**Desktop delta 3D printer for plastic filament**

**Who it is for**
- School workshops, small design offices and home makers who print PLA parts on an ordinary bench.
- They maintain the machine themselves, with hand tools.
- We plan 300 printers a year.

**What it must do**
- Print anywhere in a cylinder 170 mm across and 190 mm high.
- Move the nozzle at 100 mm/s or more anywhere in that space.
- Heat the nozzle to 240 °C.
- Let fresh PLA set before the next layer, also on small tips.
- Print without a computer, from an SD card, with controls at the front.
- Have a stop control at the front that cuts both motion and heat.

**What it must fit**
- Filament: PLA, 2.85 mm.
- Reels: up to 188 mm across and 76 mm wide, with a 52 mm bore whose ends lie 2 mm behind the rims. A full one weighs 12 N. The reel sits on the machine.
- Supply: an external 12 V adapter, 96 W. No mains voltage inside.

**Limits**
- Bench space: 350 mm wide, 400 mm deep and 920 mm high, reel and controls included.
- Mass: under 9 kg with a part-used reel. One person lifts it, by whatever part of the frame is at hand.
- Indoor use, 15 to 30 °C. The print surface must stay flat over that range.

**Service**
- The nozzle, the print surface and the electronics come out without taking the frame apart.
- Slack in the drives can be taken up from outside.

---

**Arms for a 170 mm circle**

Three carriages climb three towers, and each holds the head by a pair of parallel rods, so the nozzle never tilts. The carriage balls lie 132 mm from the middle and the head's balls 22 mm, so a rod spans 110 mm with the nozzle central. At the rim it spans 25 to 195 mm.

The far end of that range sets the rod length. At 215 mm, the rod's height there is √(215² − 195²) = 90.6 mm, and the carriage moves 195/90.6 = 2.15 times as fast as the head. A carriage speed of 250 mm/s gives 116 mm/s at the nozzle. A 200 mm rod would stand only 44 mm high and allow 57 mm/s, which fails. A 250 mm rod would take 35 mm from the print height on the same rail.

Sideways, a rod tilts by at most asin(85/215) = 23°. The ball joints allow 30°.

**Slides and belts**

Each carriage runs on a 400 mm miniature ball rail, size 12. Wheels in the tower's side slots would need their play set by hand, and those slots are wanted for leads. Sixteen M3 screws hold the rail to one tapped steel strip in the tower's front slot. Acrylic stops leave the block 344 mm of travel.

A NEMA 17 motor drives a 6 mm GT2 belt by a 20-tooth pulley, 40 mm a turn. At 250 mm/s it turns at 375 rpm. There I count on 0.17 N m, which is 0.17/0.00637 = 26.7 N, taken as 26 N. A carriage and the whole head weigh about 0.3 kg, or 3 N, so most of the force is left for acceleration and friction. Each belt strand is set to 14 N. The two together pull 28 N on the motor shaft, which is its rated side load, so the belt can't be drawn tighter.

**Keeping the feed motor off the head**

A feed motor on the head would add 0.37 kg to about 0.21 kg. I hang it under the roof instead and push the filament through a 450 mm PTFE tube. The price is spring in the feed: 2.85 mm filament has 1.15 mm of play in a 4 mm bore.

The toothed brass wheel is 12 mm across, so 0.3 N m gives 0.3/0.006 = 50 N. A lever presses the filament against it. Its spring gives 71 N on a 10.3 mm arm, and the roller's arm is 15.5 mm, so the nip gets 47 N. The teeth must bite to pass on the full 50 N. Down to the throat, each step in the filament's path is coned, so its tip can't catch.

**Hot below, cold above**

A 40 W cartridge heats an aluminium block. Between block and finned sink stands a stainless throat with a neck 3 mm long, 4.1 mm outside and 3.2 mm inside, so 5.2 mm² of metal. With 16 W/m K and 200 K across it, about 5.5 W leaks upward. An aluminium neck would pass some ten times that, more than the heater gives.

One 30 mm fan blows through the sink. Two more at the sides cool the print. Their axes pass 42 mm above the nozzle's tip, so by themselves they would miss the plastic. A printed ABS duct takes their air round behind the heater block to one mouth, 22 mm behind the nozzle. The jet falls 20°, or 8 mm over that distance, and meets the tip.

**A triangle from two sections**

Towers and beams are 20 x 20 aluminium profile, about 166 mm² in section. The 3.96 m in one machine weighs 1.8 kg. The same section in steel would weigh 5.2 kg and break the mass limit. If someone lifts the printer by one beam, 90 N at mid-span gives 90 × 240/4 = 5.4 N m and about 8 MPa, where 6063-T6 yields at about 170 MPa.

The corners share one extruded section of our own, 60 mm high at the base and 20 mm at the top. It holds the tower's socket, two wings for the beams, a belt pocket and a web for motor or idler. Milling these deep pockets from solid would be slow; 300 printers use 72 m of section, before sawing and facing losses. One M5 screw clamps each beam end, and a 6 mm spring pin in the slot keeps it from turning. The double base ring encloses motors and controller.

**A bed free to grow**

The bed is 1.5 mm mirror-finish aluminium on a 5 mm acrylic deck. Acrylic grows three times as much as the frame. Six shoulder screws therefore tighten on steel seats, and only a 12 N wave spring under each head presses on the bed. Over 15 K the deck grows about 0.1 mm more than the frame at the screws, and it has 0.5 mm of room there.

A heated bed loses on power. The heater takes 3.3 A, the motors are fused at 4 A and the rest needs about 0.4 A, which leaves almost nothing of 8 A.

**Controls, stop and wiring**

A sloping stainless console carries display, knob, card slot and stop button. The button resets the processor, which drops two relays in series that feed both motors and heater. They stay open until the knob is pressed. The controller then closes each alone, and closes both only if no voltage has passed.

Leads run down the towers' side slots under cover strips, then through slots in the base corners. Each bundle is tied beside its motor, clear of belt and pulley. The head's leads end in a socket on the head itself, so they don't flex; one loom leaves it and follows the feed tube.

**Making 300 a year**

No piece justifies a mould. Sheet pieces are laser-cut, round ones turned, and carriages, effector and extruder body milled from 6061. The duct is printed on its back, without support. Rails, motors, belts, ball joints, fans, bearings and switches are bought.

**Assembly and service**

The base ring comes first, with its motors, then deck and bed. Each tower is fitted out lying flat and lowered through the deck into its socket. Top ring, belts, head, rods, roof and reel follow, then the console. The controller goes in last on the floor plate. Loops in its leads let the floor down 100 mm with every plug in.

An M3 screw through the roof tensions each belt: the idler slides up with its bolt, which a disc spring clamps. To slacken a belt, the screw is backed off and pressed down. The bed lifts out after six screws. The nozzle unscrews from below.

**Check against the brief**

- Print space, 170 x 190 mm: met on the drawn sizes only, with almost nothing spare. At the rim the carriage nearest the nozzle reaches its end at 191.7 mm, and the end switch may trip 1.3 mm earlier. That leaves 0.4 mm, and a 5 mm cast acrylic deck may be 0.9 mm too thick. The rails must therefore go up 3 mm; at the bottom they have 29 mm to spare. At the rear rim the head's socket shelf passes the belt by 2 mm.
- 100 mm/s: by geometry, 116 mm/s in a level move at the worst place and 105 mm/s in the worst slanting one; motor torque at speed is to be tested.
- 240 °C: to be tested with the 40 W heater.
- Fresh PLA setting: to be tested, small tips first.
- Card printing and front controls: met.
- Stop: met for heat and drive, but keeping the head up counts as missed until a test clears it. There is no thermal fuse, so with one relay a welded contact, and a heater switch that fails closed too, would leave only the power switch to cut the heat. Of two relays in series, each with its own driver, one is left to cut it, and the check at each start finds the welded one. The slides have no brake, so the head may sink once the motors are off; that is to be tested. If it does, each pulley's hub needs a friction ring that holds 5 N at the belt, since a hot nozzle mustn't come down on a hand; with 3 N of weight that leaves 18 of the motor's 26 N. On the carriage the same drag would stretch the belt at each reversal and spoil the print. What presses the ring on the hub and keeps it from turning has to be worked out; the model doesn't have it.
- Filament and reel: the reel fits, with 17 mm below it and 1 mm of end play with its hubs. How far the 3 mm acrylic roof sags in time under a full reel's 12 N has to be worked out. Feed grip is to be tested.
- 12 V, 96 W: met at about 7.7 A, from an outside adapter, so there is no mains voltage inside. The bed stays unheated.
- Bench space: met, at 312 x 348 x 828 mm.
- Under 9 kg: estimated at 7.9 kg by adding up the pieces. Leads and the boards' components come on top, so it must be weighed. Lifted by the top ring, the machine hangs on the friction of three M4 clamping screws, which is to be tested. At 1.5 N m each clamps with 1.5/(0.2 × 0.004) = about 1900 N, so at a friction of 0.15 even one alone, with the machine lifted by that corner, should hold about 280 N against 78 N.
- Bed over 15 to 30 °C: free to grow if the deck is near its 5 mm. The wave springs have 1 mm of height, so the thickest decks would press them solid; decks must be picked by thickness, to a limit still to be set from the spring's solid height. The bed's flatness is to be measured.
- Service: met. An idler's bolt clamped hard would have to be loosened from under the roof before its belt could be tightened from outside. A disc spring under the bolt's head, drawn down 0.2 mm by a quarter turn, clamps with about 190 N instead. The belt's 28 N pull 12.5 mm off the web and tip the idler with 350 N mm; the spring, at least 6 mm from the edge it would tip over, resists with 1140 N mm. At a friction of 0.2 on both faces of the web, the roof screw has to pull 28 + 2 × 0.2 × 190 = 104 N, which is light work for an M3. The ball joints run dry and unsealed, and will need replacing as they wear.
- 300 a year: met by these processes, as six printers a week take only 18 milled carriages and six printed ducts.

Release waits for the higher rails, the limit on deck thickness and the test of whether the head sinks, and for the friction rings if it does.

design.py (build123d, millimetres) builds the pieces and their assembly, and ends with product, the parts list, where each made piece names the folder of its shop programs. Its other words: bodies: what moves as one, the first standing still; joins: how the copies of a body hold; joints: a tree, each at 0 in the pose drawn; stops: copies that meet at the end of a range; loops: pins that close a linkage; couples: gears, screws, belts and cables; followers: pushed along until they touch; springs: their two ends; cables: drawn only; order: each copy with the way it comes from, and how far; show: about six seconds of the product at work; carries: the load of its use; yearly: how many are made in a year; spec: the ratings, loads, sizes and flows of such a product; drives: what moves each axis; tools: tool points with their payload. Part 1 of 4:

FILE: design.py
"""Kossel Mini delta 3D printer: three belt-driven carriages move the hot end by three pairs of rods."""
from collections import namedtuple
from math import atan2, cos, degrees, hypot, pi, radians, sin, sqrt, tan

from build123d import *


# ---------------------------------------------------------------- frame
PROFILE, PROFILE_R, CORE_D = 20, 1.5, 4.2  # standard 20 x 20 profile, slot 6
SLOT_W, SLOT_LIP, SLOT_ROOM, SLOT_DEPTH, SLOT_WEB = 6.2, 1.6, 12, 6.2, 1.5
TOWER_L, BEAM_L = 600, 240
TOWER_R = 161  # middle of the machine to a tower's axis
FACE = 105  # middle of the machine to a beam's outer face
TOWER_TURN = {"A": 120, "B": 240, "C": 0}  # front left, front right, rear
SIDE_TURN = (0, 120, 240)  # front, rear right, rear left
FOOT_H, FOOT_TOP_D, FOOT_SOLE_D, FOOT_WEB, FOOT_BORE = 20, 24, 15, 10, 9.5
FOOT_THREAD = 13  # M5 in the tower's core
BASE_H = 60
Z_DECK, Z_ROOF = FOOT_H + BASE_H, FOOT_H + TOWER_L
BASE_ROWS = (PROFILE / 2, BASE_H - PROFILE / 2)  # beams' axes above the corner's underside
SLOT_LINE = FACE - PROFILE / 2  # middle of the machine to a beam's axis
TOWER_FACE = TOWER_R - PROFILE / 2  # where the rail lies
CLEAR = {3: 3.4, 4: 4.5, 5: 5.5, 8: 9}  # clearance holes
WASHER_T = {3: 0.5, 4: 0.8}

# Corner section. y counts from the middle of the machine toward the tower.
NOSE_Y = BEAM_L / 2 / cos(radians(30))
NOSE_R = FACE - NOSE_Y / 2
WING_T, WING_END = 5, 64.5  # thickness; its end, from the middle of the beam
WING_SCREW = 73  # from the middle of the beam, where a straight driver passes the web
WING_PIN, PIN_D, PIN_L = 103, 6, 10  # a spring pin keys the beam by its slot
WEB_Y, WEB_T, POCKET_Y, POCKET_R = 112, 4.5, 148, 3
SOCKET_PLAY, SOCKET_RIB_W, SOCKET_RIB_H, CORNER_WALL = 0.3, 5.6, 1.3, 2.5
NOSE_SINK_D, NOSE_HEAD_D = 9.4, 8.96  # countersink and head of ISO 10642 M4
NOSE_SCREW_Y = NOSE_Y + NOSE_R - (NOSE_SINK_D - NOSE_HEAD_D) / 2
MOTOR_PLATE, PLATE_SCREWS, WEB_BORE, WEB_HEAD_D = (39, 59), (31, 51), 18, 6  # the motor screws' heads locate the plate in the web

DECK_T, ROOF_T, PLATE_LIP = 5, 3, 0.5
BED_CUT, BED_R = POCKET_Y - POCKET_R, 15
BED_T, BED_TIP_R = 1.5, 1  # mirror-finish aluminium, laid with any bow downward
DECK_SCREW, ROOF_SCREW = 91, 100  # from the middle of each beam
DECK_PLAY = 1  # round the towers and the screws' seats: acrylic grows three times as much as the frame
BED_SCREW_HEAD, BED_SCREW_KEY = (7, 3), 2
BED_SHOULDER, BED_NECK, BED_THREAD = (4, 6), (2.2, 1.5), 7  # standard shoulder screw M3
SEAT_D, SEAT_BORE, SEAT_T = 10, 3.2, 1.5  # it bridges the beam's slot under the shoulder
BED_SPRING, BED_SPRING_FREE, BED_SPRING_N = (6, 4.2), 2, 12  # a wave spring under each head
BED_SPRING_L = SEAT_T + BED_SHOULDER[1] - DECK_T - BED_T
ROOF_BUSH_H = 3
Z_BED = Z_DECK + DECK_T + BED_T
PANEL_T = 2  # aluminium sheet
EDGE_BREAK = 0.25  # on both faces of bed and floor, which are handled and too large to tumble
FLOOR_T, FLOOR_EDGE, FLOOR_CUT, FLOOR_SCREW, FLOOR_PLAY = 1, 101, 168, 70, 1  # it closes the whole base, up to the feet
POWER_W, POWER_H, POWER_SCREW, JACK_X, ROCKER_X = 76, 56, 31, -14, 11
ROCKER_CUT, JACK_D, JACK_FLATS = (19.4, 13), 12, 11  # standard cut-outs

# ---------------------------------------------------------------- tower drives
RAIL_L, RAIL_W, RAIL_H, RAIL_PITCH, RAIL_HOLES, RAIL_SEAT = 400, 12, 8, 25, 16, 3.5  # size 12 miniature guide
RAIL_Z = 363  # its middle
STRIP_W, STRIP_T, STRIP_L = 8, 2.5, 385  # tapped flat bar in the tower's slot
BLOCK_W, BLOCK_STEEL, BLOCK_L, BLOCK_H, BLOCK_GAP, BLOCK_HOLES = 27, 32.4, 45.4, 13, 3, 20
SEAL_T, SEAL_SCREW, SEAL_SCREW_D, SEAL_HEAD = 0.8, (10, 7), 1.6, (3.2, 0.9)  # the wiper on each end of a block
STOP_SIDE, STOP_NOTCH, STOP_SWITCH, STOP_SCREW = 20, 5.5, 8.9, 15.5  # heights from the ends of its legs
SWITCH_PITCH, SWITCH_T, SWITCH_FREE, SWITCH_X, SWITCH_SPACER = 9.5, 6.4, 8.9, -2.5, 5  # 20 x 10 microswitch
SWITCH_TRAVEL = 1.5  # it trips 0.5 +-0.5 in; the carriage has pressed it 1.3 in when the block meets its stop
MOTOR_S, MOTOR_HOLES, MOTOR_PILOT, MOTOR_SHAFT, MOTOR_FLAT = 42.3, 31, 22, 24, 2  # NEMA 17
MOTOR_FRONT, MOTOR_REAR, TOWER_MOTOR_L, FEED_MOTOR_L = 8, 9, 40, 48
BELT_PITCH, BELT_W, BELT_BACK, BELT_LAND, BELT_TOOTH = 2, 6, 0.376, 0.254, 0.706  # GT2
PULLEY_TEETH, PULLEY_D, PULLEY_HUB, PULLEY_FACE = 20, 16, 7, 7
PITCH_R = PULLEY_TEETH * BELT_PITCH / (2 * pi)
BELT_Y = 129
Z_MOTOR, Z_IDLER = FOOT_H + BASE_H / 2, Z_ROOF - 12
IDLER_D, IDLER_W, IDLER_SPACER, IDLER_RING_D, IDLER_BORE = 18, 9, 8, 7.5, 5.2
IDLER_SLIDE, TAKE_UP_D, TAKE_UP_L = 4, 19, 7  # a screw from the roof draws the idler's spacer up its slot, which tensions the belt
TAKE_UP_Y = WEB_Y + WEB_T + TAKE_UP_L / 2
IDLER_WASHER, IDLER_SPRING, IDLER_SPRING_FREE, IDLER_SPRING_N = (15, 5.3, 1.2), (10, 5.2, 0.5), 0.7, 190  # under the bolt's head: they hold the idler square, yet let it slide

# Carriage: x across, y up from the balls, z from the block's face toward the middle of the machine.
CAR_W, CAR_TOP, CAR_BOTTOM, CAR_T, CAR_FLOOR = 28, 8, -31, 12, 5
CAR_LIP_T, CAR_LIP_H = 1.2, 4
BLOCK_DROP = 16  # balls to the middle of the block
CHANNEL_W, LEFT_HORN_END = 15, -10
POST, POST_R, POST_X, POST_Y, BELT_SLIT = 7, 2.5, 1.8, (-9.5, -27.5), 2.2
HEAD_NOTCH = 6
CAR_CONE_R = 8.5
HORN_X, HORN_TIP_R, HORN_THREAD = 20, 2.5, 7.5
TAIL_TEETH, CLIP_L, CLIP_AT, CLIP_T, CLIP_BITE = range(6, 18, BELT_PITCH), 8, 11, 0.4, 0.06  # from a post's middle; the clip is crimped into the rubber
BELT_SPARE = 20  # beyond each tail, to pull on while its clip is crimped; it is then trimmed off

# ---------------------------------------------------------------- rods and head
ROD_L, ROD_D, PAIR = 215, 4, 48  # ball to ball; tube; between the rods of a pair
END_L, END_D, END_EYE_D, END_EYE_W, END_SOCKET = 17, 6.2, 10, 2.8, 10
BALL_D, BALL_NECK_D = 7, 4
BALL_W = PAIR - 2 * HORN_X
CARRIAGE_R = TOWER_FACE - BLOCK_H - CAR_T / 2
EFFECTOR_R, EFFECTOR_T, EFFECTOR_NOTCH_R, HORN_ANGLE = 22, 10, 3, 30
ARM_X = HORN_X - (EFFECTOR_T / 2 - HORN_TIP_R) / tan(radians(HORN_ANGLE))
HEAD_AT = Vector(-7.6, 6.7, 146)  # the middle of the effector's balls; heights of the head count from it
BOSS_D, BOSS_TOP, BOSS_FOOT_D = 17, 13, 23
BOSS_FLARE = (BOSS_FOOT_D - BOSS_D) / 2 / tan(radians(HORN_ANGLE))
FILAMENT_D, FILAMENT_BORE, TUBE_D, TUBE_BORE, TUBE_STRAIGHT = 2.85, 3.2, 6, 4, 14
FITTING_THREAD, FITTING_L = 6, 18  # M8 x 1
FITTING_HOLE, FITTING_BORE, FITTING_SOCKET = FITTING_THREAD + 3, 4.2, 8
LEAD_IN_ANGLE, FUNNEL_D, LEAD_IN_D = 60, 6.8, 3.9  # each bore that the filament enters is coned, so that its tip can't catch
NECK_D, NECK_GROOVE_D, NECK_COLLAR, NECK_GROOVE = 16, 12, 3.7, 6  # standard groove mount
NECK_NIP, GROOVE_PLAY, SINK_L = 0.1, 0.1, 32.7  # the collar stands proud of its seat, so the groove plate clamps it
MOUNT_TOP = -EFFECTOR_T / 2 - NECK_NIP
SINK_TOP, MOUNT_BOTTOM = MOUNT_TOP + NECK_COLLAR, MOUNT_TOP - NECK_GROOVE + GROOVE_PLAY
MOUNT_W, MOUNT_EARS, MOUNT_FRONT, MOUNT_BACK, MOUNT_SCREW, MOUNT_THREAD, FAN_THREAD = 30, 35, -13.5, 14, (14, 3), 8, 7  # the groove plate
SHELF_W, SHELF_T, SHELF_END, HEAD_PLUG_Y = 24, 2, 39, 32.5  # its thin end carries the head's socket
HEAD_PLUG, HEAD_PLUG_PITCH, HEAD_PLUG_IN, HEAD_PLUG_PLAY = (16, 7, 17), 3, 7, 0.2  # standard 2 x 5 wire-to-wire connector
FIN_D, FIN_ROOT_D, FIN_T, FIN_GAP, FINS = 22, 11, 1, 1.5, 9
THROAT_UP, THROAT_NECK, THROAT_DOWN, THROAT_NECK_D = 10, 3, 6, 4.1  # of cold-drawn bar
THROAT_PILOT, THROAT_PILOT_D = 3, 4.8
SINK_THREAD = THROAT_UP + THROAT_PILOT
HEATER_TOP = SINK_TOP - SINK_L - THROAT_NECK
HEATER_X, HEATER_Y, HEATER_H = (-6, 15), (-8, 12), 13
CARTRIDGE_X, CARTRIDGE_D, SENSOR_X, SENSOR_THREAD, SENSOR_STUD = 10.5, 6, 2, 6, 4
NOZZLE_THREAD, NOZZLE_AF, NOZZLE_HEX, NOZZLE_CONE, NOZZLE_BORE = 7.3, 9, 4.7, 4, 0.4
NOZZLE_DROP = THROAT_DOWN + NOZZLE_THREAD + NOZZLE_HEX + NOZZLE_CONE - HEATER_TOP
FAN_S, FAN_T, FAN_HOLES = 30, 10, 24  # standard 30 mm fan
SHEET_T = 1.2  # thin stainless sheet; every bend has an inner radius of one thickness
SHROUD_W, SHROUD_LEAN, SHROUD_PORT, WING_PORT = 43, 10, 27, 25
SIDE_FAN_Y = 16.5  # along the wing, from its bend
# The side fans' air: a hood inside each wing, a funnel behind the sink, and one mouth behind the heater block
DUCT_WALL, DUCT_W, DUCT_TOP, DUCT_FLOOR, DUCT_FRONT, DUCT_BACK, DUCT_R = 1.2, 40, -15.5, -32, 25, 35, 2
DUCT_LIFT = 1.2  # it slides in so much higher, with play, and drops into the wedge of the wings
HOOD_X, HOOD_Y, HOOD_FRONT, HOOD_CHAMFER = FIN_D / 2 + 0.8, 5, -10, 8  # its wall beside the fins; the chamfer clears the fan's lower nut
HOOD_NOSE_L, HOOD_NOSE_T, HOOD_NOSE_LEAD, HOOD_NOSE_ENDS = 3, 2.2, 1, (-4, 4)  # it leads the hood in past the wing's end
EXHAUST_W, EXHAUST_FLOOR = 18, -30  # between the hoods, for the sink's air and the heater's leads
FUNNEL_KNEE, FUNNEL_NECK, FUNNEL_SLOPE = -37, -44, 27  # the left wall's two corners; the right wall's lean
VANE_X, VANE_END = 2.5, -47  # it keeps the two streams apart until they run the same way, and carries the funnel's front wall
MOUTH_Y, MOUTH_H, JET_ANGLE = 22, 7, 20  # the jet runs down under the block to the nozzle's tip
EAR_T, EAR_R, EAR_LEDGE, EAR_NUT_PLAY = 1.6, 3.2, 4, 0.15  # a ledge under each nut keeps it from turning

# ---------------------------------------------------------------- extruder: x right, y up, z forward, from the wheel's axis on the front face
FEED_AT = Vector(-7.5, -72, 596.5)
BODY_W, BODY_TOP, BODY_BOTTOM, BODY_T, BODY_POCKET = 60, 19.5, -21.5, 22, 15
CEILING, SILL, LOBE_TOP = 7.5, -14.5, -11
INLET_Y, INLET_D, INLET_GRIP, INLET_FLANGE, INLET_MOUTH, FEED_BORE = 9, 8.2, 0.06, (13, 3), 9, 3.4  # the inlet guide ends in the ceiling over the roller
OUTLET_W, OUTLET_TOP, OUTLET_FRONT, OUTLET_MOUTH = 9.4, -7.5, -4.8, 8  # a funnel behind the lever, close under the nip
BEVEL = 0.5  # on the front edges of body and lever
BODY_SCREWS = (51, 26)
WHEEL_MODULE, WHEEL_TEETH, WHEEL_FACE, WHEEL_HUB_D, WHEEL_HUB_L = 0.4, 28, 11, 10, 6
WHEEL_D = WHEEL_MODULE * (WHEEL_TEETH + 2)
NIP, ROLLER_D, ROLLER_W = 2.6, 13, 5  # bearing 624
FILAMENT_X, FILAMENT_Z = WHEEL_D / 2 + NIP / 2, -9.5
ROLLER_X = WHEEL_D / 2 + NIP + ROLLER_D / 2
PIVOT, PIVOT_D, LEVER_SWING = (-9.2, -15.5), 5, 6
LEVER_SHUT = 4  # without filament the spring turns it so much further, to a nip of 1.6
SLEEVE_D, SLEEVE_BORE, SLEEVE_L = PIVOT_D - 0.06, 3.1, BODY_POCKET + 0.1
WHEEL_BORE, ROLLER_BOSS_D, ROLLER_HOLE, GUIDE_SEAT = 5.02, 6.6, 4.1, 2.98  # the spring's two guide pins are pressed in
LEVER_T, LEVER_HUB_T, SHOULDER_TOP, SHOULDER_BOTTOM = 4.5, 14.8, -4.2, -10
HANDLE_ROOT, HANDLE_END, HANDLE_R = (-18.5, -22.4), (-36.2, -27.7), 3.2
SPRING_X, SPRING_Z, SPRING_D, SPRING_WIRE, SPRING_FREE = -19.5, -5.5, 7, 1.2, 15  # 71 N, which is 47 N at the nip
SPRING_L = CEILING - SHOULDER_TOP
BRACKET_T, HANGER_X, HANGER_Y = 2, 40, 9

# ---------------------------------------------------------------- spool stand
SPOOL_D, SPOOL_W, SPOOL_RIM, SPOOL_BORE, SPOOL_BARREL, WOUND_D = 188, 76, 6, 52, 80, 111
Z_AXLE, AXLE_D, AXLE_L, AXLE_THREAD, AXLE_PLAY = 734, 14, 91, 18, 0.2
HUB_D, HUB_T = 40, 7
HUB_STEPS = ((58, 2), (SPOOL_BORE - 0.2, 9), (31.8, 15))  # diameter and depth: a flange, and seats for reels with bores of 52 to 56 and of 32
UPRIGHT_R, UPRIGHT_FOOT, UPRIGHT_SCREW = 50, 14, (35, 35)  # width and foot
UPRIGHT_H = Z_AXLE - Z_ROOF - ROOF_T

# ---------------------------------------------------------------- console: x right, y down the slope, z into it
CONSOLE_W, CONSOLE_L, CONSOLE_SLOPE, CONSOLE_TOP, CONSOLE_BOTTOM = 157, 71.5, 20, 68.5, 26
LCD_AT, LCD_BOARD, LCD_HOLES, LCD_BEZEL, LCD_FRONT = (-12.5, 38.5), (98, 60), (93, 55), (96.8, 39.5), 7.6  # standard 2004 module
LCD_PIN_1, LCD_PINS, LCD_PITCH, LCD_PIN = (-39, 27.5), 16, 2.54, 0.64
HEADER_H, HEADER_POST, STRIP_SOCKET_H, PIN_TAIL = 1.5, 3, 3.4, 0.5  # low header on the display, low socket on the console board
KNOB_AT, KNOB_D, KNOB_L, KNOB_GAP, KNOB_BORE, KNOB_SCREW = (61.5, 37), 12, 19, 3, 11.5, 5
BUTTON_AT, BUTTON_D, BUTTON_HOLE = (61.5, 50), 3.5, 4.1
BUTTON_H, BUTTON_CASE, BUTTON_LEGS, BUTTON_TRAVEL = 15, (6, 6, 3.5), (6.5, 4.5), 0.25  # standard tactile switch; it stands 1.2 out of the face
CARD_Y, CARD_OUT, CARD = 40, 7, (32, 24, 2.1)  # standard SD card
PCB_T, STUD_FLANGE, STUD_SPACER = 1.6, 1, 5
LCD_DEPTH = SHEET_T + STUD_FLANGE + STUD_SPACER
KEYS_DEPTH = LCD_DEPTH + 2 * PCB_T + STUD_SPACER  # underside of the console board
KEYS_BOARD, CARD_SOCKET_X, KEYS_PLUG = (149, 62), -61, (0, 9)
ENCODER_H, ENCODER_PINS = 6.5, [(-7.5, 2.5), (-7.5, 0), (-7.5, -2.5), (7, 2.5), (7, -2.5)]
ANGLE_T, ANGLE_H, ANGLE_FOOT, ANGLE_LEG, ANGLE_FOOT_HOLES, ANGLE_LEG_HOLES = 3, 18, 28, 20, (10, 22), (5, 15)

# ---------------------------------------------------------------- controller
MAIN_BOARD, MAIN_HOLES, MAIN_Y, MAIN_STANDOFF = (96, 100), (88, 92), -34, 20
PLUGS = {"motor B": (-30, 44), "motor A": (-10, 44), "motor E": (10, 44), "motor C": (30, 44),
         "power": (41.5, 11.5), "heater": (42, -26), "sink fan": (32, -37), "side fans": (23, -37), "sensor": (14, -37),
         "switch B": (14, -45), "switch A": (23, -45), "switch C": (32, -45), "console": (-42, -14)}
SLACK = {"motor A": [(-33, 12), (-10, 12)], "motor B": [(0, -36), (0, -8), (-42, -4)], "motor C": [(42, 24), (30, -12), (8, -4)],
         "motor E": [(-6, -20)], "switch B": [(-20, -10)], "switch C": [(20, -2)], "loom": [(52, 26), (20, 30), (6, 10)],
         "power": [(10, 62), (12, -2)], "console": [(-4, 56), (-4, -14)]}  # loops in the short leads let the floor down 100 with every plug in

# ---------------------------------------------------------------- what holds the cables
COVER_L, COVER_GAP = 470, 0.5  # on the towers' side slots that carry leads, from the deck up
CLIPS_AT, CLIP_PAD, CLIP_WINDOW, CLIP_WALL = {"loom": (-4, 45), "feed": (20, 56)}, 12, 6, 1.2  # under the roof
LOOM_D, LOOM_BEHIND, TIE_AT = 4, 5.1, 11
PAIR_D, WIRE_D, WIRE_PITCH = 2.5, 1.2, 1.25
SWITCH_LEAD_H, FEED_LEAD_H = {"A": 33.5, "B": 22.5, "C": 36.5}, 28.5  # over the controller, where the leads cross
# The leads stay in the tower's slot through deck and socket. Three slots in each half of a base corner's underside, which the floor
# closes, take them into the side cavity, along the bottom of the belt pocket and past the motor's web
WINDOW_W, WINDOW_H, WINDOW_X, WINDOW_Y = 8, 24, PROFILE / 2 + CORNER_WALL, (156, 162.5)
GROOVE_W, GROOVE_H, GROOVE_ENDS, NOTCH_ALONG = 6, 8, ((WINDOW_X, 154.5), (7.5, 141)), (82, 94)
LEAD_X, LEAD_OUT, LEAD_Z = 6.4, FACE - PROFILE - WING_T - LOOM_D / 2 - 0.2, FOOT_H + LOOM_D / 2 + 0.3  # in the slot; beside the wing; over the floor
LEAD_BENDS = [(LEAD_X, TOWER_R, 43), (13, TOWER_R, 31), (13, 153, LEAD_Z), (7, 140, LEAD_Z)]  # from the tower's slot into the belt pocket
TIE_WASHER_D, TIE_WASHER_BORE, TIE_WASHER_T = 9, 3.2, 0.8  # standard large washer M3: it bridges the beam's slot under a tie's eye
TIE_SCREW = WING_END - TIE_WASHER_D / 2  # the washer is slid against the wing's end
# Beside the motor each bundle is tied to the lower beam. By tower and side: its diameter, the screw's place along the beam, the tie's turn
BUNDLES = {("A", 1): (PAIR_D, TIE_SCREW, 180), ("B", -1): (PAIR_D, TIE_SCREW, 180), ("C", 1): (LOOM_D, TIE_SCREW, 180), ("C", -1): (LOOM_D, 36, 30)}
EYE_D, EYE_T, EYE_HEAD, STRAP_W, STRAP_T = 6.4, 1.3, (4.6, 6, 3.6), 2.5, 1  # screw-eye cable tie

UP, DOWN = (Align.CENTER, Align.CENTER, Align.MIN), (Align.CENTER, Align.CENTER, Align.MAX)


def at(origin, z, x=None):
    """A place whose own z axis points along z."""
    return Location(Plane(origin=origin, x_dir=x, z_dir=z))


def square(side):
    return [(x * side / 2, y * side / 2) for x in (-1, 1) for y in (-1, 1)]


def turned(point, angle, about=(0, 0)):
    x, y, a = point[0] - about[0], point[1] - about[1], radians(angle)
    return about[0] + x * cos(a) - y * sin(a), about[1] + x * sin(a) + y * cos(a)


def rounded(points):
    """A face through corners (x, y) or (x, y, radius)."""
    with BuildSketch() as shape:
        with BuildLine():
            Polyline(*[p[:2] for p in points], close=True)
        make_face()
        for x, y, r in (p for p in points if len(p) > 2):
            fillet(shape.vertices().sort_by_distance((x, y, 0))[0], r)
    face = shape.face()
    return face if face.normal_at().Z > 0 else -face


def lathed(points):
    """A solid of revolution about z through (radius, z)."""
    with BuildPart() as body:
        with BuildSketch(Plane.XZ):
            add(rounded(points))
        revolve(axis=Axis.Z)
    return body.part


# ================================================================ sheet metal
Flange = namedtuple("Flange", "start end angle face")  # the base lies right of start-end; the face is drawn from start, y outward
Sheet = namedtuple("Sheet", "t base flanges")


def hinge_place(flange):
    return at((*flange.start, 0), (0, 0, 1), Vector(flange.end) - Vector(flange.start))


def flange_place(flange, t):
    return hinge_place(flange) * Pos(0, 0, 2 * t) * Rot(flange.angle, 0, 0) * Pos(0, 0, -2 * t)


def folded(sheet):
    """The base, and each edge flange with its bend."""
    with BuildPart() as part:
        extrude(sheet.base, amount=sheet.t, dir=(0, 0, 1))
        for flange in sheet.flanges:
            hinge = Plane(hinge_place(flange))
            with BuildSketch(hinge.location * Location(Plane.XZ)):
                Rectangle((Vector(flange.end) - Vector(flange.start)).length, sheet.t, align=(Align.MIN, Align.MIN))
            revolve(axis=Axis(hinge.origin + Vector(0, 0, 2 * sheet.t), hinge.x_dir), revolution_arc=flange.angle)
            with BuildSketch(flange_place(flange, sheet.t)):
                add(flange.face)
            extrude(amount=sheet.t)
    return part.part


# ================================================================ frame
def profile_section():
    half, lip, floor = PROFILE / 2, PROFILE / 2 - SLOT_LIP, PROFILE / 2 - SLOT_DEPTH
    web = SLOT_WEB / sqrt(2)
    side = [(SLOT_W / 2, half + 1), (SLOT_W / 2, lip), (SLOT_ROOM / 2, lip), (SLOT_ROOM / 2, SLOT_ROOM / 2 + web), (floor - web, floor)]
    slot = rounded(side + [(-x, y) for x, y in reversed(side)])
    with BuildSketch() as section:
        RectangleRounded(PROFILE, PROFILE, PROFILE_R)
        with PolarLocations(0, 4):
            add(slot, mode=Mode.SUBTRACT)
        Circle(CORE_D / 2, mode=Mode.SUBTRACT)
    return section.sketch


def make_tower():
    with BuildPart() as tower:
        extrude(profile_section(), amount=TOWER_L)
        Cylinder(2.5, FOOT_THREAD, align=UP, mode=Mode.SUBTRACT)
    return tower.part


def make_beam():
    with BuildPart() as beam:
        extrude(profile_section(), amount=BEAM_L / 2, both=True)
    return beam.part


def on_side(out, along, hand=1):
    """A point of a corner, by its distance out from the middle and along the beam beside it."""
    x, y = turned((out, along), 30)
    return hand * x, y


def wing_x(y):
    """Half the width between the wings."""
    return (FACE - PROFILE - WING_T - y / 2) / cos(radians(30))


def belt_pocket():
    near, far = WEB_Y + WEB_T, POCKET_Y
    return rounded([(wing_x(near), near, POCKET_R), (wing_x(far), far, POCKET_R), (-wing_x(far), far, POCKET_R), (-wing_x(near), near, POCKET_R)])


def corner_section():
    """Nose, tower socket, two side cavities, belt pocket, motor web and two wings, about the tower's axis."""
    seat, end = FACE - PROFILE, BEAM_L / 2
    half = [on_side(FACE, end), on_side(seat, end), on_side(seat, WING_END), on_side(seat - WING_T, WING_END), (wing_x(WEB_Y), WEB_Y)]
    with BuildSketch() as cavity:
        with Locations((0, NOSE_Y)):
            Circle(NOSE_R - CORNER_WALL)
        with Locations(Location(on_side(seat, end + CORNER_WALL), 30)):
            Rectangle(100, 50, align=(Align.CENTER, Align.MIN), mode=Mode.INTERSECT)
        with Locations((PROFILE / 2 + CORNER_WALL, TOWER_R)):
            Rectangle(50, 50, align=(Align.MIN, Align.CENTER), mode=Mode.INTERSECT)
        fillet(cavity.vertices(), 2)
    with BuildSketch() as socket:
        with Locations((0, -SOCKET_PLAY / 2)):  # the nose screws draw the tower against the outer wall
            RectangleRounded(PROFILE + SOCKET_PLAY, PROFILE + SOCKET_PLAY, PROFILE_R)
        with GridLocations(PROFILE + SOCKET_PLAY, 1, 2, 1):
            RectangleRounded(2 * SOCKET_RIB_H, SOCKET_RIB_W, 0.5, mode=Mode.SUBTRACT)
    pocket = belt_pocket()
    with BuildSketch() as section:
        with BuildLine(Plane.XY):
            Polyline(*half, *[(-x, y) for x, y in reversed(half)])
            ThreePointArc(on_side(FACE, end, -1), (0, NOSE_Y + NOSE_R), half[0])
        make_face()
        add([pocket, cavity.sketch, cavity.sketch.mirror(Plane.YZ)], mode=Mode.SUBTRACT)
        with Locations((0, TOWER_R)):
            add(socket.sketch, mode=Mode.SUBTRACT)
    return Pos(0, -TOWER_R) * section.face()


def wing_holes(rows, along):
    """Where the wings' screws or pins leave the beams' seats, pointing out of the corner."""
    return [at((x, y - TOWER_R, z), on_side(1, 0, hand), on_side(0, 1, hand))
            for z in rows for hand in (-1, 1) for x, y in [on_side(FACE - PROFILE, along, hand)]]


def nose_holes(rows):
    return [at((0, NOSE_Y + NOSE_R - TOWER_R, z), (0, 1, 0), (0, 0, 1)) for z in rows]


def corner(height, rows):
    with BuildPart() as body:
        extrude(corner_section(), amount=height, dir=(0, 0, 1))
        for along, d in ((WING_SCREW, CLEAR[5]), (WING_PIN, PIN_D)):
            with Locations(*wing_holes(rows, along)):
                Cylinder(d / 2, WING_T + 0.5, align=DOWN, mode=Mode.SUBTRACT)
        with Locations(*nose_holes(rows)):
            CounterSinkHole(CLEAR[4] / 2, NOSE_SINK_D / 2, 5, 90)
    return body.part


MOTOR_SEAT, IDLER_SEAT = (at((0, WEB_Y - TOWER_R, z), (0, -1, 0), (1, 0, 0)) for z in (BASE_H / 2, Z_IDLER - Z_ROOF + PROFILE))
PLATE_HOLES = [(x * PLATE_SCREWS[0] / 2, y * PLATE_SCREWS[1] / 2) for x in (-1, 1) for y in (-1, 1)]


LEAD_SLOTS = {"windows in the tower's socket": (WINDOW_W, WINDOW_H, [(WINDOW_X, y) for y in WINDOW_Y]),
              "grooves to the belt pocket": (GROOVE_W, GROOVE_H, GROOVE_ENDS),
              "notches in the web": (GROOVE_W, GROOVE_H, [on_side(LEAD_OUT, along) for along in NOTCH_ALONG])}


def make_base_corner():
    with BuildPart() as base:
        add(corner(BASE_H, BASE_ROWS))
        with BuildSketch(MOTOR_SEAT):
            Circle(WEB_BORE / 2)
            with Locations(*square(MOTOR_HOLES)):
                Circle(WEB_HEAD_D / 2)
            with Locations(*PLATE_HOLES):
                Circle(1.5)  # M3
        extrude(amount=-WEB_T, mode=Mode.SUBTRACT)
        for width, depth, ends in LEAD_SLOTS.values():
            start, end = (Vector(x, y - TOWER_R) for x, y in ends)
            with BuildSketch():
                SlotCenterPoint((start + end) / 2, end, width)
                mirror(about=Plane.YZ)
            extrude(amount=depth, dir=(0, 0, 1), mode=Mode.SUBTRACT)
    return base.part


def make_motor_plate():
    """It is screwed to the motor on the bench, and to the web from the middle of the machine."""
    with BuildPart() as plate:
        with BuildSketch():
            RectangleRounded(*MOTOR_PLATE, 3)
            Circle(MOTOR_PILOT / 2 + 0.1, mode=Mode.SUBTRACT)
            with Locations(*square(MOTOR_HOLES), *PLATE_HOLES):
                Circle(CLEAR[3] / 2, mode=Mode.SUBTRACT)
        extrude(amount=PANEL_T)
    return plate.part


def idler_slot():
    with BuildSketch() as slot:
        SlotCenterToCenter(IDLER_SLIDE, IDLER_BORE, rotation=90)
    return slot.sketch


def make_top_corner():
    with BuildPart() as top:
        add(corner(PROFILE, [PROFILE / 2]))
        with BuildSketch(IDLER_SEAT):
            add(idler_slot())
        extrude(amount=-WEB_T, mode=Mode.SUBTRACT)
    return top.part


def make_foot():
    with BuildPart() as foot:
        Cone(FOOT_SOLE_D / 2, FOOT_TOP_D / 2, FOOT_H, align=UP)
        with Locations(at((0, 0, 0), (0, 0, -1))):
            CounterBoreHole(CLEAR[5] / 2, FOOT_BORE / 2, FOOT_H - FOOT_WEB)
    return foot.part


def plate_outline():
    with BuildSketch() as outline:
        RegularPolygon(FACE + PLATE_LIP, 3, major_radius=False, rotation=90)
        fillet(outline.vertices(), NOSE_R + PLATE_LIP)
    return outline.sketch


def beam_screws(along):
    """Two places over the slot of each beam."""
    return [turned((x, -SLOT_LINE), a) for a in SIDE_TURN for x in (-along, along)]


def make_deck():
    outline, pocket = plate_outline(), belt_pocket()
    with BuildPart() as deck:
        with BuildSketch():
            add(outline)
            with PolarLocations(0, 3):
                add(pocket, mode=Mode.SUBTRACT)
            with PolarLocations(TOWER_R, 3, start_angle=90):
                RectangleRounded(PROFILE + DECK_PLAY, PROFILE + DECK_PLAY, PROFILE_R + DECK_PLAY / 2, mode=Mode.SUBTRACT)
        extrude(amount=DECK_T)
        with Locations(*beam_screws(DECK_SCREW)):
            Hole((SEAT_D + DECK_PLAY) / 2)
    return deck.part


def make_bed():
    """A plate that is stiff by itself and grows as the frame does; its notches are open, so it lifts out past the belts."""
    pocket = belt_pocket()
    with BuildPart() as bed:
        with BuildSketch() as outline:
            RegularPolygon(FACE + PLATE_LIP, 3, major_radius=False, rotation=90)
            RegularPolygon(BED_CUT, 3, major_radius=False, rotation=-90, mode=Mode.INTERSECT)
            fillet(outline.vertices(), BED_R)
            with PolarLocations(0, 3):
                add(pocket, mode=Mode.SUBTRACT)
            fillet([tip for tip in outline.vertices() if BED_CUT < hypot(tip.X, tip.Y) < BED_CUT + 1], BED_TIP_R)
        extrude(amount=BED_T)
        chamfer(bed.edges().filter_by(Plane.XY), EDGE_BREAK)
        with Locations(*beam_screws(DECK_SCREW)):
            Hole(CLEAR[4] / 2)
    return bed.part


def make_screw_seat():
    return make_sleeve(SEAT_D, SEAT_BORE, SEAT_T)


UPRIGHT_HOLES = [(x * UPRIGHT_SCREW[0], y * UPRIGHT_SCREW[1]) for x in (-1, 1) for y in (-1, 1)]
HANGER_HOLES = [(FEED_AT.X + x, FEED_AT.Y + BODY_T - BRACKET_T - HANGER_Y) for x in (-HANGER_X, HANGER_X)]
FILAMENT_AT = (FEED_AT.X + FILAMENT_X, FEED_AT.Y - FILAMENT_Z)


def make_roof():
    with BuildPart() as roof:
        extrude(plate_outline(), amount=ROOF_T)
        with Locations(*beam_screws(ROOF_SCREW), *UPRIGHT_HOLES, *HANGER_HOLES):
            Hole(CLEAR[4] / 2)
        with Locations(FILAMENT_AT):
            Hole(CLEAR[8] / 2)
        with PolarLocations(TAKE_UP_Y, 3, start_angle=90):  # the belts' tension screws
            Hole(CLEAR[3] / 2)
    return roof.part


MAIN_POSTS = [(x * MAIN_HOLES[0] / 2, y * MAIN_HOLES[1] / 2) for x in (-1, 1) for y in (-1, 1)]


def make_floor():
    with BuildPart() as floor:
        with BuildSketch() as outline:
            RegularPolygon(FLOOR_EDGE, 3, major_radius=False, rotation=90)
            RegularPolygon(FLOOR_CUT, 3, major_radius=False, rotation=-90, mode=Mode.INTERSECT)
            with PolarLocations(TOWER_R + PROFILE / 2, 3, start_angle=90):
                SlotCenterToCenter(PROFILE, FOOT_TOP_D + FLOOR_PLAY, mode=Mode.SUBTRACT)
            fillet([tip for tip in outline.vertices() if hypot(tip.X, tip.Y) > FLOOR_CUT], 2)
            with GridLocations(10, 1, 7, 1):  # air for the drivers
                SlotOverall(44, 4, rotation=90, mode=Mode.SUBTRACT)
        extrude(amount=FLOOR_T)
        chamfer(floor.edges().filter_by(Plane.XY), EDGE_BREAK)
        with Locations(*beam_screws(FLOOR_SCREW)):
            Hole(CLEAR[4] / 2)
        with Locations(*[turned((x, y + MAIN_Y), SIDE_TURN[1]) for x, y in MAIN_POSTS]):
            Hole(CLEAR[3] / 2)
    return floor.part


POWER_HOLES = [(x * POWER_SCREW, z - BASE_H / 2) for x in (-1, 1) for z in BASE_ROWS]


def make_power_plate():
    with BuildSketch() as jack:
        Circle(JACK_D / 2 + 0.1)
        Rectangle(JACK_D + 1, JACK_FLATS + 0.2, mode=Mode.INTERSECT)
    with BuildPart() as plate:
        with BuildSketch():
            RectangleRounded(POWER_W, POWER_H, 4)
            with Locations((JACK_X, 0)):
                add(jack.sketch, mode=Mode.SUBTRACT)
            with Locations((ROCKER_X, 0)):
                Rectangle(*ROCKER_CUT, mode=Mode.SUBTRACT)
            with Locations(*POWER_HOLES):
                Circle(CLEAR[4] / 2, mode=Mode.SUBTRACT)
        extrude(amount=PANEL_T)
    return plate.part


# ================================================================ tower drives
def make_rail_stop():
    with BuildPart() as stop:
        with BuildSketch() as outline:
            Rectangle(STOP_SIDE, STOP_SIDE, align=(Align.CENTER, Align.MIN))
            fillet(outline.vertices().group_by(Axis.Y)[-1], 1.5)
            Rectangle(RAIL_W + 0.3, 2 * STOP_NOTCH, mode=Mode.SUBTRACT)
        extrude(amount=DECK_T)
        with Locations((0, STOP_SCREW)):
            Hole(CLEAR[3] / 2)
        with Locations((-SWITCH_PITCH / 2, STOP_SWITCH), (SWITCH_PITCH / 2, STOP_SWITCH)):
            Hole(1)  # M2
    return stop.part


CAR_HOLES = [(x, y - BLOCK_DROP) for x, y in square(BLOCK_HOLES)]


def carriage_relief():
    """What is cut down to the floor: the belt's channel, the slits round the two posts and room for the screw heads."""
    wall, over = CHANNEL_W / 2, CAR_W
    rib_top, rib_bottom = POST_Y[0] - POST / 2 - BELT_SLIT, POST_Y[1] + POST / 2 + BELT_SLIT
    with BuildSketch() as relief:
        add(rounded([(-wall, over), (-wall, LEFT_HORN_END, 1), (-over, LEFT_HORN_END), (-over, -2 * over), (over, -2 * over), (over, rib_bottom), (wall, rib_bottom), (wall, over)]))
        with Locations(*[(POST_X, y) for y in POST_Y]):
            RectangleRounded(POST, POST, POST_R, mode=Mode.SUBTRACT)
        with Locations((POST_X, (rib_top + rib_bottom) / 2)):
            RectangleRounded(POST, rib_top - rib_bottom, 1, mode=Mode.SUBTRACT)
        with Locations(*[(x * 0.75, y) for x, y in CAR_HOLES if y > LEFT_HORN_END]):
            SlotCenterToCenter(BLOCK_HOLES / 4, HEAD_NOTCH)
        with Locations((POST_X, POST_Y[0])):
            RectangleRounded(POST, POST, POST_R, mode=Mode.SUBTRACT)
    return relief.sketch


def make_carriage():
    relief = carriage_relief()
    with BuildPart() as horns:
        with Locations(*[at((s * CAR_W / 2, 0, CAR_T / 2), (s, 0, 0), (0, 1, 0)) for s in (-1, 1)]):
            Cone(CAR_CONE_R, HORN_TIP_R, HORN_X - CAR_W / 2, align=UP)
        Box(PAIR, 2 * CAR_TOP, CAR_T, align=UP, mode=Mode.INTERSECT)
    with BuildPart() as carriage:
        with BuildSketch():
            with Locations((0, CAR_TOP)):
                Rectangle(CAR_W, CAR_TOP - CAR_BOTTOM, align=(Align.CENTER, Align.MAX))
        extrude(amount=CAR_T)
        add(horns.part)
        with BuildSketch(Plane.XY.offset(CAR_FLOOR)):
            add(relief)
        extrude(amount=CAR_T, mode=Mode.SUBTRACT)
        with Locations((0, CAR_TOP, 0)):  # the lip locates it on the block and works the end switch
            Box(CAR_W, CAR_LIP_T, CAR_LIP_H, align=(Align.CENTER, Align.MAX, Align.MAX))
        with Locations(*CAR_HOLES):
            Cylinder(CLEAR[3] / 2, CAR_FLOOR, align=UP, mode=Mode.SUBTRACT)
        with Locations(*[at((s * HORN_X, 0, CAR_T / 2), (s, 0, 0)) for s in (-1, 1)]):
            Hole(1.5, HORN_THREAD)
    return carriage.part


def rail_section(play=0):
    w, h = RAIL_W / 2 + play, RAIL_H
    side = [(w, -play), (w, 3.6), (w - 1, 4.6), (w - 1, 5.4), (w, 6.4), (w, h - 0.4 + play), (w - 0.4, h + play)]
    return Plane.XZ * rounded(side + [(-x, z) for x, z in reversed(side)])


RAIL_SCREWS = [(k - (RAIL_HOLES - 1) / 2) * RAIL_PITCH for k in range(RAIL_HOLES)]


def make_rail():
    with BuildPart() as rail:
        extrude(rail_section(), amount=RAIL_L / 2, both=True)
        with Locations(*[(0, y, RAIL_H) for y in RAIL_SCREWS]):
            CounterBoreHole(1.75, 3, RAIL_H - RAIL_SEAT)
    return rail.part


STOP_REACH = RAIL_L / 2 - STOP_NOTCH  # from the rail's middle to the legs of a stop


def make_tapped_strip():
    """One nut for all the screws of a rail."""
    with BuildPart() as strip:
        Box(STRIP_W, STRIP_L, STRIP_T, align=DOWN)
        with Locations(*[(0, y) for y in RAIL_SCREWS]):
            Hole(1.5)  # M3
    return strip.part


BALL_RETURNS = [at((x, 0, 4.7), (0, 1, 0)) for x in (-9, 9)]
SEAL_SCREWS = [at((x * SEAL_SCREW[0], y * BLOCK_L / 2, SEAL_SCREW[1]), (0, y, 0)) for x in (-1, 1) for y in (-1, 1)]


def make_seal_screw():
    r, h = SEAL_HEAD[0] / 2, SEAL_HEAD[1]
    return screw(SEAL_SCREW_D, (BLOCK_L - BLOCK_STEEL) / 2 + 1, [(SEAL_SCREW_D / 2, 0), (r, 0), (r, 0.5 * h), (0.7 * r, h)], None)


def make_guide_block():
    with BuildPart() as block:
        with Locations((0, 0, BLOCK_GAP)):
            Box(BLOCK_W, BLOCK_STEEL, BLOCK_H - BLOCK_GAP, align=UP)
        chamfer(block.edges().filter_by(Axis.Y).group_by(Axis.Z)[-1], 0.3)
        extrude(rail_section(0.06), amount=BLOCK_L, both=True, mode=Mode.SUBTRACT)
        with Locations(*[(x, y, BLOCK_H) for x, y in square(BLOCK_HOLES)]):
            Hole(1.5, 3.5)
        with Locations(*BALL_RETURNS):
            Hole(1.2)
        with Locations(*SEAL_SCREWS):  # the four screws that hold its caps and wipers
            add(make_seal_screw())
    return block.part


def block_end(start, length):
    """A slice of the section of cap and wiper, at the block's upper end."""
    with BuildPart() as end:
        with Locations((0, start, BLOCK_GAP)):
            Box(BLOCK_W - 0.8, length, BLOCK_H - BLOCK_GAP - 0.5, align=(Align.CENTER, Align.MIN, Align.MIN))
        chamfer(end.edges().filter_by(Axis.Y).group_by(Axis.Z)[-1], 0.8)
        extrude(rail_section(0.1), amount=BLOCK_L, both=True, mode=Mode.SUBTRACT)
        with Locations(*SEAL_SCREWS):
            Hole(SEAL_SCREW_D / 2)
    return end.part


def make_block_caps():
    """Both end caps, and the ball returns between them."""
    with BuildPart() as cap:
        add(block_end(BLOCK_STEEL / 2, (BLOCK_L - BLOCK_STEEL) / 2 - SEAL_T))
        mirror(about=Plane.XZ)
        with Locations(*BALL_RETURNS):
            Cylinder(1.2, BLOCK_STEEL)
    return cap.part


def make_wiper():
    return block_end(BLOCK_L / 2 - SEAL_T, SEAL_T)


def motor_slice(top, length, corner_cut):
    with BuildPart() as body:
        with Locations((0, 0, top)):
            Box(MOTOR_S, MOTOR_S, length, align=DOWN)
        chamfer(body.edges().filter_by(Axis.Z), corner_cut)
    return body.part


def motor_socket(length):
    """Where the keyed plug enters the rear cap."""
    return (0, -MOTOR_S / 2 - 4, MOTOR_REAR / 2 - length)


def make_motor_caps(length):
    with BuildPart() as caps:
        add([motor_slice(0, MOTOR_FRONT, 4), motor_slice(MOTOR_REAR - length, MOTOR_REAR, 4)])
        Cylinder(MOTOR_PILOT / 2, 2, align=UP)
        with Locations((0, 0, 2)):
            CounterBoreHole(2.55, 4.5, 0.6, MOTOR_FRONT + 1)
        with Locations(*square(MOTOR_HOLES)):
            Hole(1.5, 4.5)
        with Locations(*[(x, y, -length) for x, y in square(MOTOR_HOLES)]):
            Cylinder(2.8, 1.2, align=UP, mode=Mode.SUBTRACT)
    return caps.part


def make_motor_stator(length):
    return motor_slice(-MOTOR_FRONT, length - MOTOR_FRONT - MOTOR_REAR, 6)


def make_motor_socket():
    with BuildPart() as socket:
        Box(16, 4, 6, align=(Align.CENTER, Align.MIN, Align.CENTER))
        Box(13.5, 3, 4, align=(Align.CENTER, Align.MIN, Align.CENTER), mode=Mode.SUBTRACT)
    return socket.part

def make_motor_shaft():
    with BuildPart() as shaft:
        with Locations((0, 0, MOTOR_SHAFT)):
            Cylinder(2.5, MOTOR_SHAFT + MOTOR_FRONT - 1.2, align=DOWN)
        chamfer(shaft.edges().group_by(Axis.Z)[-1], 0.3)
        with Locations((0, MOTOR_FLAT, MOTOR_SHAFT)):
            Box(5, 1, 20, align=(Align.CENTER, Align.MIN, Align.MAX), mode=Mode.SUBTRACT)
    return shaft.part


def toothed_wheel(bore, flange):
    """A GT2 wheel between two flanges, about the middle of its teeth."""
    groove = rounded([(0.3, 0.72), (-0.78, 0.5), (-0.78, -0.5), (0.3, -0.72)])
    with BuildPart() as wheel:
        with BuildSketch():
            Circle(PITCH_R - BELT_LAND)
            with PolarLocations(PITCH_R - BELT_LAND, PULLEY_TEETH, start_angle=180 / PULLEY_TEETH):
                add(groove, mode=Mode.SUBTRACT)
        extrude(amount=PULLEY_FACE / 2, both=True)
        with Locations((0, 0, -PULLEY_FACE / 2 - 0.4), (0, 0, PULLEY_FACE / 2 + 0.4)):
            Cylinder(flange / 2, 0.8)
        Hole(bore / 2)
    return wheel.part


PULLEY_SCREW_Z = -(PULLEY_FACE + PULLEY_HUB) / 2 - 0.8


def make_pulley():
    with BuildPart() as pulley:
        add(toothed_wheel(5, PULLEY_D))
        with Locations((0, 0, PULLEY_SCREW_Z)):
            Cylinder(PULLEY_D / 2, PULLEY_HUB)
        Hole(2.5)
        with Locations(at((0, 0, PULLEY_SCREW_Z), (0, 1, 0)), at((0, 0, PULLEY_SCREW_Z), (1, 0, 0))):
            Cylinder(1.5, PULLEY_D, align=UP, mode=Mode.SUBTRACT)
    return pulley.part


def make_idler_wheel():
    return toothed_wheel(7.6, IDLER_D)


def make_idler_spacer():
    """It slides on the web with the idler's bolt; the tension screw comes down into it along x."""
    with BuildPart() as spacer:
        Cylinder(TAKE_UP_D / 2, TAKE_UP_L, align=UP)
        Cylinder(IDLER_RING_D / 2, IDLER_SPACER, align=UP)  # bears on the inner ring only
        Hole(IDLER_BORE / 2)
        with Locations(at((0, 0, TAKE_UP_L / 2), (1, 0, 0))):
            Cylinder(1.5, TAKE_UP_D, align=UP, mode=Mode.SUBTRACT)  # M3
    return spacer.part


def make_sleeve(outside, bore, length):
    with BuildPart() as sleeve:
        Cylinder(outside / 2, length, align=UP)
        Hole(bore / 2)
    return sleeve.part


def belt_point(s, h):
    """The point s along the pitch line, from the pulley's right side upward, and h outside it."""
    span, wrap, r = Z_IDLER - Z_MOTOR, pi * PITCH_R, PITCH_R + h
    if s >= span + wrap:
        x, y = belt_point(s - span - wrap, h)
        return -x, span - y
    if s < span:
        return r, s
    return r * cos((s - span) / PITCH_R), span + r * sin((s - span) / PITCH_R)


BELT_L = round(2 * (Z_IDLER - Z_MOTOR) + PULLEY_TEETH * BELT_PITCH)
TOOTH = [(-0.63, 0), (-0.36, BELT_TOOTH), (0.36, BELT_TOOTH), (0.63, 0)]  # along the belt, and up from its land


def make_belt():
    span = Z_IDLER - Z_MOTOR
    teeth = [belt_point((k + 0.5) * BELT_PITCH + s, -BELT_LAND - h) for k in range(BELT_L // BELT_PITCH) for s, h in TOOTH]
    with BuildSketch() as back:
        with Locations((0, span / 2)):
            SlotCenterToCenter(span, 2 * (PITCH_R + BELT_BACK), rotation=90)
    with BuildPart() as belt:
        extrude(Face(back.wire(), [Wire.make_polygon(teeth)]), amount=BELT_W / 2, both=True, clean=False)
    return belt.part


BELT_T = BELT_BACK + BELT_LAND + BELT_TOOTH
MESHED_T = 2 * BELT_T - BELT_TOOTH  # two strands, tooth in tooth
TEETH_X = PITCH_R - BELT_LAND - BELT_TOOTH - POST_X  # the tips of the belt's teeth, from a post's middle


POST_WRAP = 0.75 * (4 * (POST - 2 * POST_R) + 2 * pi * (POST_R + BELT_TOOTH + BELT_LAND))  # the pitch line, round three sides of a post
TAIL_L = TAIL_TEETH[-1] + BELT_PITCH / 2
BELT_CUT = round(BELT_L - (POST_Y[0] - POST_Y[1]) + IDLER_SLIDE + 2 * (POST_WRAP + TAIL_L + BELT_SPARE), -1)


def make_belt_end():
    """The belt's end, looped round a post and laid back with its teeth between the belt's own."""
    with BuildPart() as end:
        with BuildSketch():
            RectangleRounded(POST + 2 * BELT_T, POST + 2 * BELT_T, POST_R + BELT_T)
            with Locations((TEETH_X, 0)):
                Rectangle(BELT_BACK + BELT_LAND, TAIL_L, align=(Align.MAX, Align.MIN))
                Rectangle(POST, 6 * POST, align=(Align.MIN, Align.CENTER), mode=Mode.SUBTRACT)
            with Locations(*[(TEETH_X, y) for y in TAIL_TEETH]):
                add(rounded([(h, s) for s, h in TOOTH]))
            RectangleRounded(POST, POST, POST_R, mode=Mode.SUBTRACT)
            with Locations((POST / 2, 0)):
                Rectangle(1, POST - 2, mode=Mode.SUBTRACT)
        extrude(amount=BELT_W / 2, both=True)
    return end.part


def make_belt_clip():
    """As crimped: its window is narrower than the meshed strands, so no tooth can lift."""
    window = MESHED_T - CLIP_BITE
    with BuildPart() as clip:
        with BuildSketch(Plane.XZ):
            RectangleRounded(window + 2 * CLIP_T, BELT_W + 2 * CLIP_T, CLIP_T)
            Rectangle(window, BELT_W, mode=Mode.SUBTRACT)
        extrude(amount=CLIP_L / 2, both=True)
    return clip.part


SWITCH_TAGS = (-8, 0.8, 8)  # common, open, closed


def make_switch_case():
    with BuildPart() as case:
        with Locations((0, 2.2, 0)):
            Box(19.8, 10.2, SWITCH_T, align=UP)
        chamfer(case.edges().filter_by(Axis.Z), 0.4)
        with GridLocations(SWITCH_PITCH, 1, 2, 1):
            Hole(1.18)
        with Locations(at((SWITCH_X, 7.3, SWITCH_T / 2), (0, 1, 0))):
            Hole(1.05, 2.8)
        with Locations(*[(x, -6.1, SWITCH_T / 2) for x in SWITCH_TAGS]):
            Box(0.5, 6.4, 3.2)
    return case.part


def make_switch_plunger():
    with BuildPart() as plunger:
        with Locations(at((SWITCH_X, SWITCH_FREE, SWITCH_T / 2), (0, 1, 0))):
            Cylinder(1, 2.8, align=DOWN)
        fillet(plunger.edges().group_by(Axis.Y)[-1], 0.4)
    return plunger.part


# ================================================================ rods and head
def make_rod():
    with BuildPart() as rod:
        with Locations((0, 0, ROD_L / 2)):
            Cylinder(ROD_D / 2 - 0.03, ROD_L - 2 * (END_L - END_SOCKET))
        Hole(1)
    return rod.part


def make_rod_end():
    with BuildPart() as end:
        with Locations(Rot(0, 90, 0)):
            Cylinder(END_EYE_D / 2, END_EYE_W)
        fillet(end.edges().filter_by(GeomType.CIRCLE), 0.6)
        with BuildSketch(Plane.YZ):
            add(rounded([(4, 2), (2, END_L - 4), (-2, END_L - 4), (-4, 2)]))
        extrude(amount=END_EYE_W / 2 - 0.3, both=True)
        add(lathed([(0, 4.4), (1.3, 4.4), (END_D / 2 - 0.4, 6.8), (END_D / 2, 10), (END_D / 2, END_L), (0, END_L)]))
        Sphere(BALL_D / 2 + 0.03, rotation=(0, 90, 0), mode=Mode.SUBTRACT)
        with Locations((0, 0, END_L)):
            Hole(ROD_D / 2, END_SOCKET)
    return end.part


def make_ball():
    with BuildPart() as ball:
        Sphere(BALL_D / 2)
        Cylinder(BALL_NECK_D / 2, BALL_W)
        Hole(1.52)
    return ball.part


EFFECTOR_HORNS = [Rot(0, 0, a) * at((s * HORN_X, EFFECTOR_R, 0), (s, 0, 0), (0, 1, 0)) for a in TOWER_TURN.values() for s in (-1, 1)]
FAN_Z = -(EFFECTOR_T + FAN_S) / 2
FAN_SCREW_Z = FAN_Z + FAN_HOLES / 2
MOUNT_SCREWS = [(s * MOUNT_SCREW[0], MOUNT_SCREW[1]) for s in (-1, 1)]


def effector_outline(tip):
    notch = ARM_X * tan(radians(30))
    return rounded([(*turned(p, a), *p[2:]) for a in SIDE_TURN for p in ((ARM_X, notch, EFFECTOR_NOTCH_R), (ARM_X, tip), (-ARM_X, tip))])


def make_effector():
    outline = effector_outline(EFFECTOR_R)
    with BuildPart() as effector:
        extrude(outline, amount=EFFECTOR_T / 2, both=True)
        with Locations(*[Rot(0, 0, a) * Pos(0, EFFECTOR_R) for a in SIDE_TURN]):  # each arm ends round, about its balls' axis
            Cylinder(EFFECTOR_T / 2, 2 * ARM_X, arc_size=180, rotation=(0, 90, 0), align=(Align.CENTER, Align.MIN, Align.CENTER))
        with Locations(*EFFECTOR_HORNS):
            Cone(EFFECTOR_T / 2 - 0.05, HORN_TIP_R, HORN_X - ARM_X, align=DOWN)
            Hole(1.5, HORN_THREAD)
        Cylinder(BOSS_D / 2, BOSS_TOP, align=UP)
        with Locations((0, 0, EFFECTOR_T / 2)):
            Cone(BOSS_FOOT_D / 2, BOSS_D / 2, BOSS_FLARE, align=UP)
        with Locations((0, 0, SINK_TOP)):  # the seat of the sink's collar
            Cylinder(NECK_D / 2, EFFECTOR_T, align=DOWN, mode=Mode.SUBTRACT)
        with Locations((0, 0, BOSS_TOP)):
            Hole(4, FITTING_HOLE)  # M8 x 1
        with Locations((0, 0, BOSS_TOP - FITTING_HOLE)):
            CounterSinkHole(FILAMENT_BORE / 2, FUNNEL_D / 2, EFFECTOR_T, LEAD_IN_ANGLE)
        with Locations(*[at((x, y, -EFFECTOR_T / 2), (0, 0, -1)) for x, y in MOUNT_SCREWS]):
            Hole(1.5, MOUNT_THREAD)
    return effector.part


def mount_outline():
    nose, ear, shelf, y = MOUNT_W / 2, MOUNT_EARS / 2, SHELF_W / 2, MOUNT_SCREW[1]
    half = [(nose, MOUNT_FRONT), (nose, y - 6, 3), (ear, y - 3, 2), (ear, y + 4, 3), (shelf, MOUNT_BACK, 5), (shelf, SHELF_END, 3)]
    with BuildSketch() as outline:
        add(rounded(half + [(-x, *rest) for x, *rest in reversed(half)]))
        with Locations((0, MOUNT_FRONT)):
            SlotCenterToCenter(-2 * MOUNT_FRONT, NECK_GROOVE_D + GROOVE_PLAY, rotation=90, mode=Mode.SUBTRACT)
        with Locations((0, HEAD_PLUG_Y)):
            RectangleRounded(*[side + 2 * HEAD_PLUG_PLAY for side in HEAD_PLUG[:2]], 1.6, mode=Mode.SUBTRACT)
    return outline.sketch


def make_groove_plate():
    """A fork that fills the sink's groove and draws its collar up into the effector; it carries the fans and the head's socket."""
    outline = mount_outline()
    with BuildPart() as plate:
        with BuildSketch(Plane.XY.offset(MOUNT_BOTTOM)):
            add(outline)
        extrude(amount=MOUNT_TOP - MOUNT_BOTTOM)
        with Locations((0, MOUNT_BACK, MOUNT_BOTTOM + SHELF_T)):
            Box(MOUNT_EARS, SHELF_END, NECK_GROOVE, align=(Align.CENTER, Align.MIN, Align.MIN), mode=Mode.SUBTRACT)
        with Locations(*MOUNT_SCREWS):
            Hole(CLEAR[3] / 2)
        with Locations(*[at((s * FAN_HOLES / 2, MOUNT_FRONT, FAN_SCREW_Z), (0, -1, 0)) for s in (-1, 1)]):
            Hole(1.5, FAN_THREAD)
    return plate.part


def plug_nose(play):
    """The keyed section by which the head's plug enters its socket."""
    w, d = HEAD_PLUG[0] / 2 - 1 + play, HEAD_PLUG[1] / 2 - 1 + play
    return rounded([(-w, -d), (w, -d), (w, d - 1.5), (w - 1.5, d), (-w, d)])


def make_head_socket():
    """Its ears lie on z = 0, and two wedges snap under the shelf."""
    w, d, length = HEAD_PLUG
    with BuildPart() as socket:
        with BuildSketch():
            RectangleRounded(w, d, 1.4)
        extrude(amount=length / 2, both=True)
        Box(w + 4, 4, 1, align=UP)
        with BuildSketch(Plane.XZ):
            add(rounded([(w / 2, -SHELF_T - 0.05), (w / 2 + 0.7, -SHELF_T - 0.05), (w / 2, -SHELF_T - 4)]))
            mirror(about=Plane.YZ)
        extrude(amount=2, both=True)
        with BuildSketch(Plane.YZ):  # the catch for the plug's latch
            add(rounded([(d / 2, length / 2 - 4), (d / 2 + 0.7, length / 2 - 4), (d / 2, length / 2 - 2)]))
        extrude(amount=1.5, both=True)
        with BuildSketch(Plane.XY.offset(length / 2)):
            add(plug_nose(0.1))
        extrude(amount=-HEAD_PLUG_IN - 0.2, mode=Mode.SUBTRACT)
    return socket.part


def make_head_plug():
    """Its shoulder lies on z = 0."""
    w, d, _ = HEAD_PLUG
    latch = [(0, 4), (0.9, 4), (0.9, -4.05), (0.2, -4.05), (0.9, -6), (1.7, -6), (1.7, HEAD_PLUG_IN), (0.9, HEAD_PLUG_IN), (0.9, 5), (0, 5)]
    with BuildPart() as plug:
        with BuildSketch():
            RectangleRounded(w, d, 1.4)
        extrude(amount=HEAD_PLUG_IN)
        extrude(plug_nose(0), amount=-HEAD_PLUG_IN)
        with BuildSketch(Plane.YZ):
            add(rounded([(d / 2 + y, z) for y, z in latch]))
        extrude(amount=1.5, both=True)
    return plug.part


FIN_TOPS = [FIN_T + k * (FIN_T + FIN_GAP) for k in range(FINS)]
